**Background**

Cigar smokers who cut away from home want a cutter that lives in a jacket or trouser pocket, with keys and coins. Many pocket cutters crush a thick cigar or tear its wrapper, and some open in the pocket. We want a pocket guillotine cutter that makes a straight cut, opens with one hand and locks shut.

**Goals**

- Takes cigars up to ring gauge 64 (25.4 mm).
- Cuts straight through without crushing the cigar or tearing the wrapper. A large cigar can need a 60 N squeeze.
- Opens fully by itself after one press of a thumb or fingertip, at no more than 12 N. The tip of a large thumb has a radius of about 8 mm.
- Closes with a squeeze between thumb and finger, at no more than 20 N without a cigar, and locks itself shut.
- Locked, it offers no edge that can cut a finger or a pocket lining, and a flat object pressed against it doesn't open it.

**Constraints**

- Closed size at most 90 × 52 × 16 mm, over everything that stands out.
- Mass at most 175 g.
- The release withstands a 100 N push.
- It meets sweat, moist tobacco and crumbs. The owner can open it for cleaning with ordinary hexagon keys.
- 50,000 a year.
- The maker is a small-metalware factory. Its dies open in one straight pull, without side slides, and assembly is by hand with simple fixtures.

The designer's answer:

**Two edges, and a window off centre**

The cigar sets the scale. Gauge 64 is 25.4 mm, so I make the window 26.2 mm wide. With 0.06 mm of powder coat on each side, 26.08 mm is left.

The first choice is one moving blade or two. A single blade pushes the cigar against a blunt rim, which is where a wrapper tears. It also needs a stroke of about 28.6 mm: the opening plus 2 mm of overlap. With a 15 mm compressed spring, a 4 mm lug and a 6.5 mm buffer in line, its spring channel would be 54 mm long. Two blades cut from both sides, and the longer stroke is only 22.5 mm, for a 48 mm channel. I take two.

The release has to sit somewhere on the face. Below the window it takes 15 mm, up to the end of the slideway. Centred, this 33 mm long window would need the same 15 mm above it, and the cutter would grow from 80 to 95 mm, over the limit. So the window sits 7.7 mm above the middle and the strokes are unequal: 22.5 mm for the upper blade, 11 mm for the lower. Open, the upper edge and the lower end of the window leave 26.6 mm of height. Closed, the edges overlap by 6.4 mm.

The blades are stainless 420, stamped, hardened and ground to 0.8 mm. Each has a concave edge of 13.5 mm radius, which centres the cigar, and a single 17.5 degree bevel. The bevels face outward, so the cigar presses the blades together. Each blade slides in a bed milled 0.82 mm deep in its own half of the housing. Two beds make 1.64 mm for 1.60 mm of steel, so the blades can part by 0.04 mm at most. A cast surface with draft can't hold that, hence the milling.

**Springs beside the window**

One strong spring per blade would push 15.9 mm off the centreline and lean the blade in its bed. I use two, in channels beside the window, with 0.8 mm of zinc between channel and window. Each is 0.33 mm music wire coiled to 3.4 mm outside, with 33 active coils: about 0.125 N/mm. Compressed by 30.5 mm it gives 3.8 N. At the outer stop the upper pair still gives 2 × 8 × 0.125 = 2.0 N, the lower pair 4.9 N.

A spring 45.5 mm long and 3.4 mm across buckles on its own, so each runs on a 2 mm stainless pin. The pin also passes through a lug riveted to the blade and into a polyurethane buffer, so the blade can't leave the housing. The upper springs put in about 4.8 N × 22.5 mm = 108 mJ, or 54 mJ per buffer. I estimate that a buffer gives 1.3 mm and pushes back with 90 N; samples must confirm it.

The springs seat on the end wall, not on the pin's head, so they don't work at the press fit. The pin holes cross the pull of the die, so they are drilled.

**One press for two blades**

A catch for each blade would mean two presses. Instead, one flat yoke slides from front to back through both blades. Its bar lies under the button, and its two stems end in feet that reach 1 mm to either side of the plane between the blades. The upper blade lies in front and comes free after 1.0 mm; the lower is free after 1.8 mm. The yoke stops at 2.2 mm, on the floors of the latch springs' pockets.

Two springs of 0.70 N/mm hold it forward. At 1.8 mm they give 2 × 5.0 × 0.70 = 7.0 N. The lower blade still presses the yoke against its guide with 7.6 N, and friction of 0.18 on two faces adds 2.7 N. That makes about 10 N.

How far the button stands out matters. A thumb tip of 8 mm radius sinks about 1.45 mm into the button's hole before it lands on the rim, and the dish in the button costs 0.25 mm. Flush, the thumb would move the button only 1.2 mm and the lower blade would stay locked. At 0.7 mm proud it reaches 1.9 mm. A flat object moves the button just 0.7 mm, short of the 1.0 mm that frees the upper blade.

For the 100 N push I take the bar as a beam on its stems: 100 × 23.8 / 4 = 595 N·mm on a section of 1.52 × 1.9 mm, or 650 MPa. Hardened 420 carries that; a soft yoke would bend. It is blanked from strip, with limbs 1.25 thicknesses wide.

With the blades out, the feet ride on the back of the lower blade and the button stays in. Squeezing brings the cuts in both blades back to the feet. The grips can go 0.5 mm past the locked position, so the latch has room to drop in. If the lower blade arrives first and latches, the upper blade's legs push the feet back over a 25 degree lead-in. That lead-in is only on the outer halves of the feet. The square inner halves keep the lower blade locked.

**Housing and grips**

At 50,000 a year, zinc die casting gives the channels, pockets and bosses in one straight pull. Each housing half is 6.5 mm deep with a 1.2 mm face. Four bought M1.6 × 8 screws enter from behind and stop in blind threads, so none shows in front. Both halves are tumbled and powder coated, with slideways and holes masked.

Each grip is two painted zinc castings clamped over a blade's tail. Two 4 mm spigots pass through eyes in the blade and bear on them in the cutting direction. At 60 N, each eye carries 30 N on 4 × 0.8 mm, about 9 MPa. The blade's seat is 0.05 mm shallower than the blade, so the M2 screws clamp steel and don't just close the castings. The screws are cold headed, hardened and nickel plated.

The button is zinc too, with two ribs peened over the yoke's bar. The lugs are metal injection moulded in soft 304, which can be riveted. The pins are cold headed, the springs coiled, the buffers cut from tube.

**Putting it together**

The button is staked to the yoke and the lugs are riveted to the blades. Buffers go into the front half first, then the springs with the pins started through them. The upper blade goes in at its open position, and the pins are pushed home. The rear half gets its springs, lower blade and pins in the same way.

The order matters for the yoke. Put into the front half before the springs, its feet would cover part of the channels and leave 2.7 mm for a 3.4 mm spring. Closing the housing would also take a fixture to hold both blades shut, against 7.6 N each. So the yoke goes into the rear half, last. The lower blade is pressed home, the yoke's feet are pushed through its cuts and down on the latch springs, and the blade is let out in front of them. That hooks the yoke, and the halves are closed and screwed with both blades out. Until the front half presses it flat, the latch springs lift the lower blade a little on its pins; samples must show that the halves still close easily by hand. The lower blade's edge is bare while the yoke goes in, and a hand that slips there can be cut, so the assembler wears cut-resistant gloves. The grips come last.

**Against the brief**

- Gauge 64: met. The opening is 26.08 × 26.54 mm, and about 25.9 mm wide if the halves sit at one end of their pegs' play.
- Clean cut: to be tested. If the beds are milled too deep or the blades ground too thin, the gap exceeds 0.04 mm, and only the latch springs and the cigar close it. The tolerances of both still have to be worked out.
- 60 N squeeze: the eyes and spigots carry it easily, at 9 MPa on zinc that yields at about 200 MPa; to be tested with the cut.
- Opens by itself: to be tested. The upper blade has 2.0 N left against an estimated 1.2 N of friction. That margin is thin, and crumbs eat into it, as does the weight of blade and grip when they open upward. If samples stop short, the upper springs need a greater free length, and the closing force has to be worked out again.
- Release at 12 N: about 10 N with oiled slides, but I expect about 12 N dry, which leaves no margin. To be tested; over 12 N, the latch springs must be softer.
- Thumb reach: 1.9 mm against 1.8 mm needed, for a rigid round tip. To be tested on first samples; if it falls short, leaving out the button's dish gains 0.25 mm.
- Closing at 20 N: to be tested. The springs take 7.6 N per blade; I estimate 15 N when the lower blade latches first. The upper blade alone doesn't latch and must be held until the lower one arrives.
- No exposed edge when locked: met. Each edge lies against the other blade, within 0.04 mm. Open, the window takes a finger, and a squeeze can then cut it. That stays open: a window for gauge 64 can't keep a finger out, so the cutter needs a printed warning, and the buyer must be asked whether that is enough.
- Flat object: met, with 0.3 mm of hold left on the upper blade.
- Staying shut among keys and coins: missed. A key or the edge of a coin can push the button further; against that there is only the force of the release. That could bare the edges in a pocket, so before release the cutter needs a stiff pocket sleeve that covers the button, within the 2.3 mm of thickness and 20 g that the limits leave. Still to be worked out are what holds the sleeve on, how its mouth passes the button without pushing it in by 1.0 mm, and whether the buyer accepts a cutter that has to be drawn from a sleeve before the one press.
- Size: met, at 80 × 46 × 13.7 mm over the button, against 90 × 52 × 16 mm.
- Mass: met, at 155 g against 175 g.
- 100 N push: met, at 650 MPa in the yoke, where hardened 420 yields at about 1,300 MPa, and under 20 MPa where its fingers land on zinc, a tenth of what that bears.
- Cleaning: opening is met, with 1.5 and 3 mm keys, and the blades and opening springs stay on their pins. To close the housing again, the owner has to renew the screws' thread locker and, if it was undone while locked, press the lower blade home by hand to hook the yoke behind it again; to be tested. A hand that slips there can be cut, so a leaflet in the box, still to be written, must tell the owner to let the blades out before undoing the housing. The yoke's 6.8 mm feet then stay hooked behind the lower blade's 2.5 mm slots, and the halves go together with the blades out.
- Sweat and moist tobacco: to be tested. The zinc-coated springs are the likeliest to rust; if they do, they must change to stainless wire, with their forces worked out anew.
- 50,000 a year in straight-pull dies: met for the dies. The pin holes are drilled. The housing closes with the blades out, so that step needs no fixture. Whether hand assembly of 36 pieces keeps up isn't shown; it has to be timed.

The model doesn't yet have the pocket sleeve.

design.py (build123d, millimetres) builds the pieces and their assembly, and ends with product, the parts list, where each made piece names the folder of its shop programs. Its other words: bodies: what moves as one, the first standing still; joins: how the copies of a body hold; joints: a tree, each at 0 in the pose drawn; after: joints that move first; holds_by: the pair that keeps a setting, or hand, or load; stops: copies that meet at the end of a range; springs: their two ends; order: each copy with the way it comes from, and how far; show: about six seconds of the product at work; stands: false if it is held, hung or bolted down; set: formed after fitting; yearly: how many are made in a year; spec: the ratings, loads, sizes and flows of such a product.

FILE: design.py
"""Pocket cigar cutter: two sprung blades in a die-cast housing, locked shut by a push button.

Pieces are drawn lying flat: x across, y along the stroke, z from the mid-plane toward the piece's outer face.
"""
from math import acos, degrees, radians, tan

from build123d import *


UP, DOWN = 1, -1  # the way a blade leaves the housing
BASE = (Align.CENTER, Align.CENTER, Align.MIN)
TOP = (Align.CENTER, Align.CENTER, Align.MAX)

# Die castings
outer_draft, core_draft = 1.5, 2
wall, rib, end_wall, root_r, core_r = 1.2, 1.3, 1.5, 0.4, 0.8

# Housing
waist, bulge, wave_r = 21.3, 23, 45
shell_corner, arch_foot, arch_top = (22.2, 26.2), (10.8, 26.7), 30.4
corner_r, shell_edge_r = 0.7, 0.5
window_w, window_l, window_y, window_chamfer = 26.2, 33, 7.7, 0.7
shell_t = 6.5  # each half
floor = shell_t - wall
bed_w, bed_end, bed_r, bed_relief = 36.4, 23.8, 3.25, 0.05  # milled slideway of a blade
lane_x, lane_w, lane_r = 15.9, 4, 0.5  # channel of an opening spring
side_core_x, side_core_d = 18.9, 3.2
peg_d, peg_h, peg_play, peg_hole_depth, peg_x, peg_y = 2, 1.5, 0.3, 4.2, 20.3, 11
shell_screw_x, shell_screw_y, shell_screw_seat = 20.2, 20, 4.7
shell_screw_hole_d, shell_screw_recess_d = 2.35, 3.5  # for ISO 4762 M1.6
shell_thread = dict(d=1.6, drill=1.25, tapped=3.9, drilled=4.5)  # M1.6

# Blades
edge_r, bevel_angle = 13.5, 17.5
edge_y = {UP: -4.7, DOWN: -1.7}  # along each blade
stroke = {UP: 22.5, DOWN: 11}
bevel_arc = 160  # wider than the window
blade_t, blade_w, blade_play = 0.8, 36.2, 0.04  # the play is all that the two blades can part by
bed_depth, blade_z = blade_t + blade_play / 2, blade_play / 4
leg_end, leg_r, leg_lead = -22.9, 3, 0.65
tail_horn, tail_dip, tail_r, eye_d = 39.25, 34.7, 30, 4.3
notch_w, notch_r, notch_play, slot_play, slot_spare = 2.4, 0.45, 0.6, 0.3, 1.8  # for the pawl
seam = 0.5  # between grip and housing: the overtravel that lets the latch drop in

# Grips
grip_corner, grip_flank, horn, finger_y = (22, 26.85), (20.2, 33), (16.8, 40.2), 37.6
horn_r, grip_edge_r, grip_seam_r = 1.5, 0.9, 0.4
screw_x, screw_y, head_d, socket_af, recess_d, recess_r = 14.5, 34.6, 4.6, 3, 5, 0.2
socket_dish_d, socket_dish = 2.4, 0.25
grip_t = 6  # each half
grip_wall, boss_d, seat_depth, spigot_d, spigot_h = 1.5, 7.6, 0.75, 4, 1.8
head_h, socket_depth, screw_l, screw_seat, screw_hole_d = 2.1, 1.2, 6, 3.7, 2.7
grip_thread = dict(d=2, drill=1.6, tapped=4.8, drilled=5.5)  # M2
screw_pitch, screw_neck = 0.4, 1.2
eye_y = screw_y + (eye_d - spigot_d) / 2  # the spigots bear on the eyes in the cutting direction

# Latch
button_d, button_y, button_rim, button_dish = 8.9, -15.5, 0.5, 0.25
button_proud, button_travel, button_play = 0.7, 2.2, 0.3  # proud enough for a thumb to free both blades, too little for anything flat to free one
button_slot_w, stake_l, stake_w, stake_h, stake_gap = 1.6, 3, 1.8, 0.6, 0.4  # two ribs are peened over the pawl's bar
pawl_t, pawl_limb, pawl_play, pawl_top, stem_x = 1.52, 1.9, 0.25, 5, 11.9
foot_in, foot_out, foot_top, foot_back, finger_w = 8.4, 15.2, 1, -1, 3.3
ramp_start, ramp_land, ramp_slope = 13.05, 0.2, 25
finger_x, pocket_d, pocket_depth = (foot_in + foot_out) / 2, 5.2, 5.5  # of a latch spring

# Springs. Each guide pin carries an opening spring, a lug of the blade and a buffer, in that order from the end wall that holds it.
opening_spring = dict(wire=0.33, outer=3.4, active_coils=33, free_length=45.5, fitted_length=15)
latch_spring = dict(wire=0.35, outer=4.5, active_coils=3, free_length=7.7, fitted_length=pocket_depth + foot_back)
pin_d, pin_z, pin_head_d, pin_head_l, pin_hole_d, pin_point = 2, 3.2, 2.15, 2.4, 2.05, 0.4
lug_w, lug_l, lug_top, lug_bore = 3.5, 4, 1.8, 2.3
rivet_d, rivet_sink_d, rivet_under = 2, 2.9, 0.1  # its head lies below the shear face
buffer_d, buffer_bore, buffer_l = 4, 1.9, 6.5  # tight on its pin
lug_y = opening_spring["fitted_length"] + lug_l / 2 - bed_end
lane_end = {way: lug_y + lug_l / 2 + stroke[way] + buffer_l for way in stroke}
pin_l = {way: bed_end + end - 0.3 for way, end in lane_end.items()}


def lean(depth):
    return depth * tan(radians(core_draft))


def pair(x, y=0):
    return Locations((-x, y), (x, y))


def mirrored(corners):
    return [(-x, y, r) for x, y, r in reversed(corners)]


def rounded(corners):
    """A sketch through corners given as (x, y, radius)."""
    with BuildSketch() as outline:
        with BuildLine():
            FilletPolyline([c[:2] for c in corners], radius=[c[2] for c in corners], close=True)
        make_face()
    return outline.sketch


def drafted(outline, height, angle=core_draft, top_r=0):
    """A prism on the parting plane that narrows as it rises, with a rounded top edge."""
    with BuildPart() as prism:
        extrude(outline, height, dir=(0, 0, 1))
        draft(prism.faces().filter_by(Plane.XY, reverse=True), Plane.XY, angle)
        if top_r:
            fillet(prism.edges().group_by(Axis.Z)[-1], top_r)
    return prism.part


def round_core(d, depth, top_r=0, angle=core_draft):
    with BuildSketch() as circle:
        Circle(d / 2)
    return drafted(circle.sketch, depth, angle, top_r)


def counterbore(d, seat):
    """A screw head's recess, d across at its seat and wider toward the face."""
    return round_core(d, shell_t, angle=-core_draft).moved(Pos(0, 0, seat))


def tapped_hole(d, drill, tapped, drilled):
    """A blind thread from z = 0 upward, ending in the drill's point."""
    with BuildPart() as hole:
        with BuildSketch(Plane.XZ):
            Polygon((0, 0), (d / 2, 0), (d / 2, tapped), (drill / 2, tapped), (drill / 2, drilled), (0, drilled + 0.3 * drill), align=None)
        revolve(axis=Axis.Z)
    return hole.part


def shell_outline(sharp=False):
    turn = degrees(acos(1 - (bulge - waist) / (2 * wave_r)))
    with BuildSketch() as outline:
        with BuildLine():
            hollow = CenterArc((waist + wave_r, 0), wave_r, 180 + turn, -2 * turn)
            shoulder = [TangentArc(hollow @ 1, shell_corner, tangent=hollow % 1), Line(shell_corner, arch_foot)]
            mirror(shoulder, Plane.XZ)
            mirror(about=Plane.YZ)
            arch = ThreePointArc(arch_foot, (0, arch_top), (-arch_foot[0], arch_foot[1]))
            mirror(arch, Plane.XZ)
        make_face()
        if not sharp:
            fillet(outline.vertices().filter_by(lambda v: abs(v.Y) > bed_end), corner_r)
    return outline.sketch


def window_outline(grow=0):
    with BuildSketch() as outline:
        with Locations((0, window_y)):
            SlotOverall(window_l + 2 * grow, window_w + 2 * grow, rotation=90)
    return outline.sketch


def blade_bed(way):
    """The slideway of a shell's own blade, open toward way, and a shallow relief for the other blade."""
    with BuildPart() as bed:
        with BuildSketch():
            with Locations((0, way * (shell_corner[1] * 2 - bed_end))):
                RectangleRounded(bed_w, 4 * shell_corner[1], bed_r)
        extrude(amount=bed_depth)
        Box(bed_w, 4 * shell_corner[1], bed_relief, align=BASE)
    return bed.part


def pawl_slot(half_length, depth):
    with BuildSketch() as slot:
        RectangleRounded(2 * (half_length + slot_play), pawl_t + pawl_play + lean(depth), root_r)
    return drafted(slot.sketch, depth, core_draft / 2)


def spring_lanes(way):
    """Their drafted walls pinch the buffers, which stay in when a shell is turned over."""
    with BuildSketch() as outlines:
        with pair(lane_x, way * (lane_end[way] - bed_end) / 2):
            RectangleRounded(lane_w, lane_end[way] + bed_end + 2 * lean(floor), lane_r)
    return [drafted(lane, floor, top_r=root_r) for lane in outlines.faces()]


def pin_holes(way):
    """Through the end wall that the shell's own blade closes toward, where its springs seat. The other blade's grip covers them."""
    with BuildPart() as holes:
        with BuildSketch(Plane.XZ.offset(way * (bed_end - 1))):
            with pair(lane_x, pin_z):
                Circle(pin_hole_d / 2)
        extrude(amount=way * (pin_head_l + 2))
    return holes.part


def shell_half(way, latch_bosses):
    """What both shells share. Its blade leaves toward way; latch_bosses is left standing about the button's axis."""
    with BuildSketch() as cores:
        offset(shell_outline(sharp=True), -end_wall, kind=Kind.INTERSECTION)
        Rectangle(2 * (lane_x - rib) - lane_w, 2 * arch_top, mode=Mode.INTERSECT)
        add(window_outline(wall), mode=Mode.SUBTRACT)
        with Locations((0, button_y)):
            add(latch_bosses, mode=Mode.SUBTRACT)
        fillet(cores.vertices(), core_r)
    with BuildPart() as shell:
        add(drafted(shell_outline(), shell_t, outer_draft, shell_edge_r))
        extrude(window_outline(), bed_depth, dir=(0, 0, 1), mode=Mode.SUBTRACT)
        with Locations((0, 0, bed_depth)):
            add(drafted(window_outline(), shell_t, -outer_draft), mode=Mode.SUBTRACT)
        chamfer(shell.faces().sort_by(Axis.Z)[-1].inner_wires()[0].edges(), window_chamfer)
        add(blade_bed(way), mode=Mode.SUBTRACT)
        add([drafted(pocket, floor, top_r=root_r) for pocket in cores.faces()], mode=Mode.SUBTRACT)
        add(spring_lanes(way), mode=Mode.SUBTRACT)
        add(pin_holes(way), mode=Mode.SUBTRACT)
    return shell.part


def make_front_shell():
    bore_d = button_d + button_play + 2 * lean(shell_t)
    with BuildSketch() as collar:  # with a rib to each side that guides the pawl's bar
        Circle(bore_d / 2 + wall)
        Rectangle(bed_w, pawl_t + 2 * rib)
    with BuildPart() as shell:
        add(shell_half(UP, collar.sketch))
        with Locations((0, button_y)):
            add(round_core(bore_d, shell_t), mode=Mode.SUBTRACT)
            add([pawl_slot(stem_x + pawl_limb / 2, pawl_top), pawl_slot(foot_out, foot_top + root_r)], mode=Mode.SUBTRACT)
        with pair(peg_x, peg_y):
            add(round_core(peg_d + peg_play, peg_hole_depth), mode=Mode.SUBTRACT)
        with GridLocations(2 * shell_screw_x, 2 * shell_screw_y, 2, 2):
            add(tapped_hole(**shell_thread), mode=Mode.SUBTRACT)
    return shell.part


def make_rear_shell():
    core_top = button_y - pocket_d / 2 - rib
    with BuildSketch() as corner_core:
        with Locations((0, (core_top - bed_end) / 2)):
            RectangleRounded(lane_w, bed_end + core_top, core_r)
    with BuildSketch() as bosses:
        with pair(finger_x):
            SlotOverall(foot_out - foot_in + 2 * (slot_play + wall), pocket_d + 2 * wall)
    with BuildPart() as shell:
        add(shell_half(DOWN, bosses.sketch))
        with pair(lane_x):
            add(drafted(corner_core.sketch, floor, top_r=root_r), mode=Mode.SUBTRACT)
        with pair(side_core_x, button_y):
            add(round_core(side_core_d, floor, root_r), mode=Mode.SUBTRACT)
        with pair(finger_x, button_y):
            add([pawl_slot(foot_out - finger_x, button_travel - foot_back + slot_play), round_core(pocket_d, pocket_depth)], mode=Mode.SUBTRACT)
        with pair(peg_x, peg_y):
            add(round_core(peg_d, peg_h, root_r).mirror(Plane.XY))
        with GridLocations(2 * shell_screw_x, 2 * shell_screw_y, 2, 2):
            add([round_core(shell_screw_hole_d, shell_screw_seat), counterbore(shell_screw_recess_d, shell_screw_seat)], mode=Mode.SUBTRACT)
    return shell.part


def blade_corners():
    x = blade_w / 2
    side = [(x, leg_end, leg_r), (x, tail_horn, x - screw_x)]
    return [*side, (0, tail_dip, tail_r), *mirrored(side)]


def latch_cuts(way):
    """Upper blade: a notch inside each leg, where the bevel runs out. Lower blade: two T-slots, whose stems pass the pawl's."""
    flank, x0, x1, r = way * button_y - pawl_t / 2, foot_in - notch_play, foot_out + notch_play, notch_r
    if way == UP:
        cut = [(x1, flank, r), (x1, flank + notch_w, r), (stem_x, flank + notch_w, r), (stem_x, flank, r)]
    else:
        half, end = pawl_limb / 2 + slot_play, flank - stroke[way] - slot_spare
        cut = [(x1, flank, r), (x1, flank + notch_w, r), (x0, flank + notch_w, r), (x0, flank, r),
               (stem_x - half, flank, r), (stem_x - half, end, 1.2), (stem_x + half, end, 1.2), (stem_x + half, flank, r)]
    return [cut, mirrored(cut)]


def bevel_section(at, land, angle):
    """What a wheel takes off an edge at that x: the bevel starts at the height land and slopes toward +x; a negative angle is the underside's."""
    top = land + 4 * tan(radians(angle))
    return [(at, land), (at + 4, top), (at - 0.5, top), (at - 0.5, land)]


def cutting_blade(way):
    """Shear face on z = 0, tail toward +y."""
    centre, start = Vector(0, edge_y[way] - edge_r), Vector(0, 1).rotate(Axis.Z, -bevel_arc / 2)
    with BuildPart() as blade:
        with BuildSketch():
            add(rounded(blade_corners()))
            add([rounded(cut) for cut in latch_cuts(way)], mode=Mode.SUBTRACT)
            with Locations(centre - (0, edge_r)):
                SlotOverall(4 * edge_r, 2 * edge_r, rotation=90, mode=Mode.SUBTRACT)
            with pair(screw_x, eye_y):
                Circle(eye_d / 2, mode=Mode.SUBTRACT)
        extrude(amount=blade_t)
        with Locations(Plane.XY.rotated((180, 0, 0))), pair(lane_x, -lug_y):
            CounterSinkHole(rivet_d / 2, rivet_sink_d / 2, counter_sink_angle=90)
        with BuildSketch(Plane(centre, x_dir=start, z_dir=start.rotate(Axis.Z, -90))):  # cutting edge: one cone about the edge's centre
            Polygon(*bevel_section(edge_r, 0, bevel_angle), align=None)
        revolve(axis=Axis(centre, (0, 0, 1)), revolution_arc=bevel_arc, mode=Mode.SUBTRACT)
    return blade.part


def make_upper_blade():
    with BuildPart() as blade:
        add(cutting_blade(UP))
        with BuildSketch(Plane.YZ):  # the legs' tips ride over the pawl's feet if the lower blade is home first
            Polygon(*bevel_section(leg_end, leg_lead, -bevel_angle), align=None)
        extrude(amount=blade_w, both=True, mode=Mode.SUBTRACT)
    return blade.part


def make_lower_blade():
    return cutting_blade(DOWN)


def lug_body():
    """Its bore lies along z; its sole, which stands on the blade, faces -y."""
    sole = blade_z + blade_t - pin_z
    with BuildPart() as lug:
        with BuildSketch():
            side = [(lug_w / 2, sole, 0.2), (lug_w / 2, lug_top, 1.5)]
            add(rounded(side + mirrored(side)))
            Circle(lug_bore / 2, mode=Mode.SUBTRACT)
        extrude(amount=lug_l / 2, both=True)
    return lug.part


def make_spring_lug():
    """Riveted to a blade. The opening spring pushes on one end, and the other meets the buffer."""
    sink = (rivet_sink_d - rivet_d) / 2
    with BuildPart() as lug:
        add(lug_body())
        with BuildSketch(Plane.XY.shift_origin((0, blade_z - pin_z))):
            Polygon((0, rivet_under), (rivet_sink_d / 2 - rivet_under, rivet_under), (rivet_d / 2, sink), (rivet_d / 2, blade_t), (0, blade_t), align=None)
        revolve(axis=Axis.Y)
    return lug.part


def guide_pin(way):
    """The knurled head, below z = 0, is pressed flush into the end wall. The tip stands in the buffer."""
    with BuildPart() as pin:
        Cylinder(pin_head_d / 2, pin_head_l, align=TOP)
        chamfer(pin.edges().filter_by(GeomType.CIRCLE), (pin_head_d - pin_d) / 2)
        Cylinder(pin_d / 2, pin_l[way], align=BASE)
        chamfer(pin.edges().sort_by(Axis.Z)[-1], pin_point)
    return pin.part


def make_upper_guide_pin():
    return guide_pin(UP)


def make_lower_guide_pin():
    return guide_pin(DOWN)


def make_buffer():
    """A length of polyurethane tube, 95 Shore A, threaded on a guide pin. It takes the blow of the opening blade."""
    return sleeve(buffer_d, buffer_bore, buffer_l)


def grip_outline(sharp=False):
    foot = Vector(arch_foot) + (0, seam)
    with BuildSketch() as outline:
        with BuildLine():
            Line(foot, grip_corner)
            ThreePointArc(grip_corner, grip_flank, horn)
            mirror(about=Plane.YZ)
            ThreePointArc(foot, (0, arch_top + seam), (-foot.X, foot.Y))
            ThreePointArc(horn, (0, finger_y), (-horn[0], horn[1]))
        make_face()
        if not sharp:
            fillet(outline.vertices().group_by(Axis.Y)[1], corner_r)
            fillet(outline.vertices().group_by(Axis.Y)[-1], horn_r)
    return outline.sketch


def tail_seat():
    with BuildSketch() as seat:
        offset(rounded(blade_corners()), (bed_w - blade_w) / 2)
    return drafted(seat.sketch, seat_depth)


def grip_half(seat):
    """The half on the blade's own side has a seat for its tail, a little shallower than the blade is thick, so that the screws clamp it."""
    with BuildSketch() as core:
        offset(grip_outline(sharp=True), -grip_wall, kind=Kind.INTERSECTION)
        for boss in ((screw_x, screw_y), horn):
            with pair(*boss):
                Circle(boss_d / 2, mode=Mode.SUBTRACT)
        fillet(core.vertices(), 0.7)
    with BuildPart() as grip:
        add(drafted(grip_outline(), grip_t, outer_draft))
        fillet(grip.faces().sort_by(Axis.Z)[-1].edges().sort_by(Axis.Y)[5:], grip_edge_r)  # flanks, horns and finger hollow
        fillet(grip.faces().sort_by(Axis.Z)[-1].edges().sort_by(Axis.Y)[:5], grip_seam_r)  # along the seam
        add(drafted(core.sketch, grip_t - grip_wall, top_r=root_r), mode=Mode.SUBTRACT)
        if seat:
            add(tail_seat(), mode=Mode.SUBTRACT)
    return grip.part


def grip_front(seat):
    with BuildPart() as grip:
        add(grip_half(seat))
        with pair(screw_x, screw_y):
            add(counterbore(recess_d, screw_seat), mode=Mode.SUBTRACT)
            add([round_core(screw_hole_d, screw_seat), round_core(eye_d, spigot_h + 0.2)], mode=Mode.SUBTRACT)
        fillet(grip.faces().sort_by(Axis.Z)[-1].inner_wires().edges(), recess_r)
    return grip.part


def grip_back(seat):
    root = seat_depth if seat else 0
    with BuildPart() as grip:
        add(grip_half(seat))
        with Locations((0, 0, root)), pair(screw_x, screw_y):
            add(round_core(spigot_d, spigot_h + root).mirror(Plane.XY))
        with Locations((0, 0, -spigot_h)), pair(screw_x, screw_y):
            add(tapped_hole(**grip_thread), mode=Mode.SUBTRACT)
    return grip.part


def make_upper_grip_front():
    return grip_front(seat=True)


def make_upper_grip_back():
    return grip_back(seat=False)


def make_lower_grip_front():
    return grip_front(seat=False)


def make_lower_grip_back():
    return grip_back(seat=True)


def make_grip_screw():
    with BuildPart() as screw:
        Cylinder(head_d / 2, head_h, align=BASE)
        fillet(screw.edges().filter_by(GeomType.CIRCLE), 0.25)
        Cylinder(grip_thread["d"] / 2, screw_l, align=TOP)
        chamfer(screw.edges().sort_by(Axis.Z)[0], 0.25)
        with BuildSketch(Plane.XY.offset(head_h)):
            RegularPolygon(socket_af / 2, 6, major_radius=False)
        extrude(amount=-socket_depth, mode=Mode.SUBTRACT)
        with Locations((0, 0, head_h - socket_depth)):
            Cone(0, socket_dish_d / 2, socket_dish, align=TOP, mode=Mode.SUBTRACT)
    return screw.part


def button_body():
    """Its back lies on z = 0, level with the back of the pawl's bar."""
    top, field_r = shell_t + button_proud - pawl_top + pawl_limb, button_d / 2 - button_rim
    with BuildPart() as button:
        add(round_core(button_d, top, button_dish))
        with Locations((0, 0, top)):
            Cone(field_r - button_dish, field_r, button_dish, align=TOP, mode=Mode.SUBTRACT)
        Box(2 * button_d, button_slot_w, pawl_limb, align=BASE, mode=Mode.SUBTRACT)
    return button.part


def make_button():
    with BuildPart() as button:
        add(button_body())
        with GridLocations(0, stake_w + stake_gap, 1, 2):
            Box(stake_l, stake_w, stake_h, align=TOP)
    return button.part


def pawl_corners():
    """The yoke as (x, height over the mid-plane, radius): a bar, and on each side a stem, a foot and a spring finger.
    A foot's inner half, which is square, holds the lower blade; its outer half holds the upper one."""
    s0, s1, tip, r = stem_x - pawl_limb / 2, stem_x + pawl_limb / 2, button_travel - pocket_depth, 0.4
    f0, f1 = finger_x - finger_w / 2, finger_x + finger_w / 2
    side = [(s1, pawl_top, 2 * r), (s1, foot_top, r), (foot_out, foot_top, r), (foot_out, foot_back, r), (f1, foot_back, r / 2), (f1, tip, 2 * r),
            (f0, tip, 2 * r), (f0, foot_back, r / 2), (foot_in, foot_back, r), (foot_in, foot_top, r), (s0, foot_top, r), (s0, pawl_top - pawl_limb, 2 * r)]
    return side + mirrored(side)


def make_pawl():
    with BuildPart() as pawl:
        extrude(rounded(pawl_corners()), pawl_t, dir=(0, 0, 1))
        with BuildSketch(Plane.YZ.rotated((0, 0, 180)).offset(ramp_start)):  # lead-in for the upper blade's legs, on the outer halves only
            Polygon(*bevel_section(-foot_top, ramp_land, 90 - ramp_slope), align=None)
        ramp = extrude(amount=foot_out, mode=Mode.SUBTRACT)
        mirror(ramp, Plane.YZ, mode=Mode.SUBTRACT)
    return pawl.part


def sleeve(outer, inner, length):
    with BuildPart() as tube:
        with BuildSketch():
            Circle(outer / 2)
            Circle(inner / 2, mode=Mode.SUBTRACT)
        extrude(amount=length)
    return tube.part


def coil(wire, outer, fitted_length, **_):
    return sleeve(outer, outer - 2 * wire, fitted_length)


def make_opening_spring():
    return coil(**opening_spring)


def make_latch_spring():
    return coil(**latch_spring)


def make_shell_screw():  # ISO 4762 M1.6 x 8
    with BuildPart() as screw:
        Cylinder(1.5, 1.6, align=BASE)
        Cylinder(0.8, 8, align=TOP)
        with BuildSketch(Plane.XY.offset(1.6)):
            RegularPolygon(0.75, 6, major_radius=False)
        extrude(amount=-0.9, mode=Mode.SUBTRACT)
    return screw.part


# The cutter is upright and locked, its front toward -y.
front = Pos(0, 0, grip_outline().bounding_box().max.Y) * Rot(90, 0, 0)
rear = front * Rot(0, 180, 0)
upper = front * Pos(0, 0, blade_z)
lower = front * Rot(180, 0, 0) * Pos(0, 0, blade_z)
seat_side, other_side = Pos(0, 0, blade_t - seat_depth), Rot(0, 180, 0)
sides = (-1, 1)

# the axes of the guide pins, with z along the blade's way out
lanes = [(end * Pos(i * lane_x, 0, pin_z - blade_z) * Rot(90, 0, 0) * Rot(0, 180, 0), way) for end, way in ((upper, UP), (lower, DOWN)) for i in sides]

if __name__ == "__main__":
    grip_screw, shell_screw, buffer, lug = make_grip_screw(), make_shell_screw(), make_buffer(), make_spring_lug()
    long_pin, short_pin, long_coil, short_coil = make_upper_guide_pin(), make_lower_guide_pin(), make_opening_spring(), make_latch_spring()
    assembly = Compound(children=[
        front * make_front_shell(),  # Front shell-1
        rear * make_rear_shell(),  # Rear shell-1
        *[rear * Pos(i * shell_screw_x, j * shell_screw_y, shell_screw_seat) * shell_screw for i in sides for j in sides],  # Shell screw
        upper * make_upper_blade(),  # Upper blade-1
        lower * make_lower_blade(),  # Lower blade-1
        upper * seat_side * make_upper_grip_front(),  # Upper grip front-1
        upper * other_side * make_upper_grip_back(),  # Upper grip back-1
        lower * other_side * make_lower_grip_front(),  # Lower grip front-1
        lower * seat_side * make_lower_grip_back(),  # Lower grip back-1
        *[half * Pos(i * screw_x, screw_y, screw_seat) * Rot(0, 0, 30) * grip_screw for half in (upper * seat_side, lower * other_side) for i in sides],  # Grip screw
        front * Pos(0, button_y, pawl_top - pawl_limb) * make_button(),  # Button-1
        front * Pos(0, button_y - pawl_t / 2) * Rot(90, 180, 0) * make_pawl(),  # Pawl-1
        *[lane * Pos(0, 0, -bed_end) * long_pin for lane, way in lanes[:2]],  # Upper guide pin
        *[lane * Pos(0, 0, -bed_end) * short_pin for lane, way in lanes[2:]],  # Lower guide pin
        *[lane * Pos(0, 0, -bed_end) * long_coil for lane, way in lanes],  # Opening spring
        *[lane * Pos(0, 0, lug_y) * lug for lane, way in lanes],  # Spring lug
        *[lane * Pos(0, 0, lane_end[way] - buffer_l) * buffer for lane, way in lanes],  # Buffer
        *[front * Pos(i * finger_x, button_y, -pocket_depth) * short_coil for i in sides],  # Latch spring
    ])


def at(frame, x, y, z):
    return list((frame * Pos(x, y, z)).position)


def copies(name, *numbers):
    return [f"{name}-{n}" for n in numbers]


def pressed_in(name, way):
    """A shell's two guide pins go through its end wall, springs, lugs and buffers, and leave the blade and its springs captive."""
    return {"put": copies(name, 1, 2), "from": [0, 0, -way], "travel": pin_l[way] + pin_head_l + 2}


from_behind, from_front = {"from": [0, 1, 0], "travel": 20}, {"from": [0, -1, 0], "travel": 20}
m2 = {"d": grip_thread["d"], "pitch": screw_pitch}
screw_threads = [{"male": True, **m2, "from": [0, 0, -screw_neck], "to": [0, 0, -screw_l]}]
spigot_threads = [{"male": False, **m2, "from": [i * screw_x, screw_y, -spigot_h], "to": [i * screw_x, screw_y, grip_thread["tapped"] - spigot_h]} for i in sides]
shell_finish = {"material": "zinc", "finish": "#262627 paint"}  # a textured powder coat
grip_finish = {"material": "zinc", "finish": "#141416 paint"}
blade_finish = {"material": "stainless steel 420", "finish": "blackened steel", "inside": "stainless steel"}
stainless = {"material": "stainless steel 304", "finish": "stainless steel"}
pins = [*copies("Upper guide pin", 1, 2), *copies("Lower guide pin", 1, 2)]
wide_open = {"upper blade": stroke[UP], "lower blade": stroke[DOWN]}

product = {
    "name": "Cigar cutter",
    "yearly": 50000,
    "pieces": {
        "Front shell": {"folder": "front_shell", **shell_finish},
        "Rear shell": {"folder": "rear_shell", **shell_finish},
        "Upper grip front": {"folder": "upper_grip_front", **grip_finish},
        "Upper grip back": {"folder": "upper_grip_back", **grip_finish, "threads": spigot_threads},
        "Lower grip front": {"folder": "lower_grip_front", **grip_finish},
        "Lower grip back": {"folder": "lower_grip_back", **grip_finish, "threads": spigot_threads},
        "Button": {"folder": "button", **grip_finish, "set": True},
        "Upper blade": {"folder": "upper_blade", **blade_finish},
        "Lower blade": {"folder": "lower_blade", **blade_finish},
        "Pawl": {"folder": "pawl", "material": "stainless steel 420", "finish": "stainless steel"},
        "Spring lug": {"folder": "spring_lug", **stainless, "set": True},
        "Upper guide pin": {"folder": "upper_guide_pin", **stainless},
        "Lower guide pin": {"folder": "lower_guide_pin", **stainless},
        "Grip screw": {"folder": "grip_screw", "material": "bolt steel 23MnB4", "finish": "nickel", "threads": screw_threads},
        "Opening spring": {"folder": "opening_spring", "material": "spring steel", "finish": "zinc steel"},
        "Latch spring": {"folder": "latch_spring", "material": "spring steel", "finish": "zinc steel"},
        "Buffer": {"folder": "buffer", "material": "TPU", "finish": "black plastic"},
        "Shell screw": {"bought": "ISO4762 M1.6x8", "material": "stainless steel 304", "finish": "blackened steel"},
    },
    "bodies": {  # all eight screws are also set with thread locker
        "housing": ["Front shell-1", "Rear shell-1", *copies("Shell screw", 1, 2, 3, 4), *copies("Buffer", 1, 2, 3, 4), *pins],
        "upper slide": ["Upper blade-1", "Upper grip front-1", "Upper grip back-1", *copies("Grip screw", 1, 2), *copies("Spring lug", 1, 2)],
        "lower slide": ["Lower blade-1", "Lower grip front-1", "Lower grip back-1", *copies("Grip screw", 3, 4), *copies("Spring lug", 3, 4)],
        "latch": ["Pawl-1", "Button-1"],
    },
    "joins": [
        ["Button-1", "Pawl-1", "stake"],
        *[[f"Spring lug-{n}", "Upper blade-1" if way == UP else "Lower blade-1", "stake"] for n, (_, way) in enumerate(lanes, 1)],
        *[[pin, "Front shell-1" if way == UP else "Rear shell-1", "press"] for pin, (_, way) in zip(pins, lanes)],
        *[[f"Buffer-{n}", pin, "press"] for n, pin in enumerate(pins, 1)],
    ],
    "joints": [
        {"name": "button", "type": "slide", "on": "housing", "moves": "latch", "at": at(front, 0, button_y, pawl_top), "axis": [0, 1, 0],
         "range": [0, button_travel]},
        # the button is pressed only to let go: it then stays in, its pawl riding on the lower blade, until that blade is home
        {"name": "upper blade", "type": "slide", "on": "housing", "moves": "upper slide", "at": at(upper, 0, 0, 0), "axis": [0, 0, UP],
         "range": [-seam, stroke[UP]], "after": {"button": button_travel}, "holds_by": ["Pawl-1", "Upper blade-1"]},
        {"name": "lower blade", "type": "slide", "on": "housing", "moves": "lower slide", "at": at(lower, 0, 0, 0), "axis": [0, 0, DOWN],
         "range": [-seam, stroke[DOWN]], "after": {"button": button_travel}, "holds_by": ["Pawl-1", "Lower blade-1"]},
    ],
    "stops": [  # both lugs of a blade land together, and their buffers give up to 1.3 under the blow
        {"joint": "button", "at": 0, "between": ["Pawl-1", "Front shell-1"]},
        {"joint": "button", "at": button_travel, "between": ["Pawl-1", "Rear shell-1"]},
        {"joint": "upper blade", "at": -seam, "between": ["Upper grip front-1", "Front shell-1"]},
        {"joint": "upper blade", "at": stroke[UP], "between": ["Spring lug-1", "Buffer-1"]},
        {"joint": "lower blade", "at": -seam, "between": ["Lower grip back-1", "Rear shell-1"]},
        {"joint": "lower blade", "at": stroke[DOWN], "between": ["Spring lug-3", "Buffer-3"]},
    ],
    "springs": [
        *[{"copy": f"Opening spring-{n}", "from": ["housing", at(lane, 0, 0, -bed_end)],
           "to": ["upper slide" if way == UP else "lower slide", at(lane, 0, 0, lug_y - lug_l / 2)]} for n, (lane, way) in enumerate(lanes, 1)],
        *[{"copy": f"Latch spring-{n}", "from": ["housing", at(front, i * finger_x, button_y, -pocket_depth)],
           "to": ["latch", at(front, i * finger_x, button_y, foot_back)]} for n, i in enumerate(sides, 1)],
    ],
    "order": [  # each shell takes its blade at the open end of the stroke; the lower blade goes home to take the latch, and the housing is closed with both blades out
        {"put": ["Front shell-1"]},
        {"put": copies("Buffer", 1, 2), **from_behind},
        {"put": copies("Opening spring", 1, 2), **from_behind},
        {"group": "upper blade", "steps": [{"put": ["Upper blade-1"]}, {"put": copies("Spring lug", 1, 2), **from_front}]},
        {"put": ["@upper blade"], **from_behind},
        pressed_in("Upper guide pin", UP),
        {"group": "lower blade", "steps": [{"put": ["Lower blade-1"]}, {"put": copies("Spring lug", 3, 4), **from_behind}]},
        {"group": "latch", "steps": [{"put": ["Pawl-1"]}, {"put": ["Button-1"], **from_front}]},
        {"group": "back", "steps": [
            {"put": ["Rear shell-1"]},
            {"put": copies("Buffer", 3, 4), **from_front},
            {"put": copies("Latch spring", 1, 2), **from_front},
            {"put": copies("Opening spring", 3, 4), **from_front},
            {"put": ["@lower blade"], **from_front},
            pressed_in("Lower guide pin", DOWN),
            {"put": ["@latch"], **from_front}]},  # its feet hook behind the lower blade when that is let out
        {"put": ["@back"], **from_behind},
        {"put": copies("Shell screw", 1, 2, 3, 4), **from_behind},
        {"put": ["Upper grip back-1", "Lower grip back-1"], **from_behind},
        {"put": ["Upper grip front-1", "Lower grip front-1"], **from_front},
        {"put": copies("Grip screw", 1, 2, 3, 4), **from_front},
    ],
    "show": [
        {"move": {"button": button_travel}, "seconds": 0.8},
        {"move": wide_open, "seconds": 0.8},
        {"move": wide_open, "seconds": 1.2},
        {"move": {"upper blade": -seam, "lower blade": -seam}, "seconds": 2.2},
        {"move": {"button": 0}, "seconds": 0.4},
        {"move": {"upper blade": 0, "lower blade": 0}, "seconds": 0.6},
    ],
    "stands": False,  # held in the hand
    "spec": {"size": [80, 46, 13.7], "grams": 155,
             "loads": [{"on": "Upper grip front-1", "newtons": 60, "way": [0, 0, -1], "at": at(upper, 0, finger_y, 1)},
                       {"on": "Lower grip back-1", "newtons": 60, "way": [0, 0, 1], "at": at(lower, 0, finger_y, 1)},
                       {"on": "Spring lug-1", "newtons": 90, "way": [0, 0, -1], "at": at(upper, -lane_x, lug_y + lug_l / 2, pin_z - lug_bore / 2)},  # the buffer's blow
                       {"joint": "button", "newtons": 100}]},
}
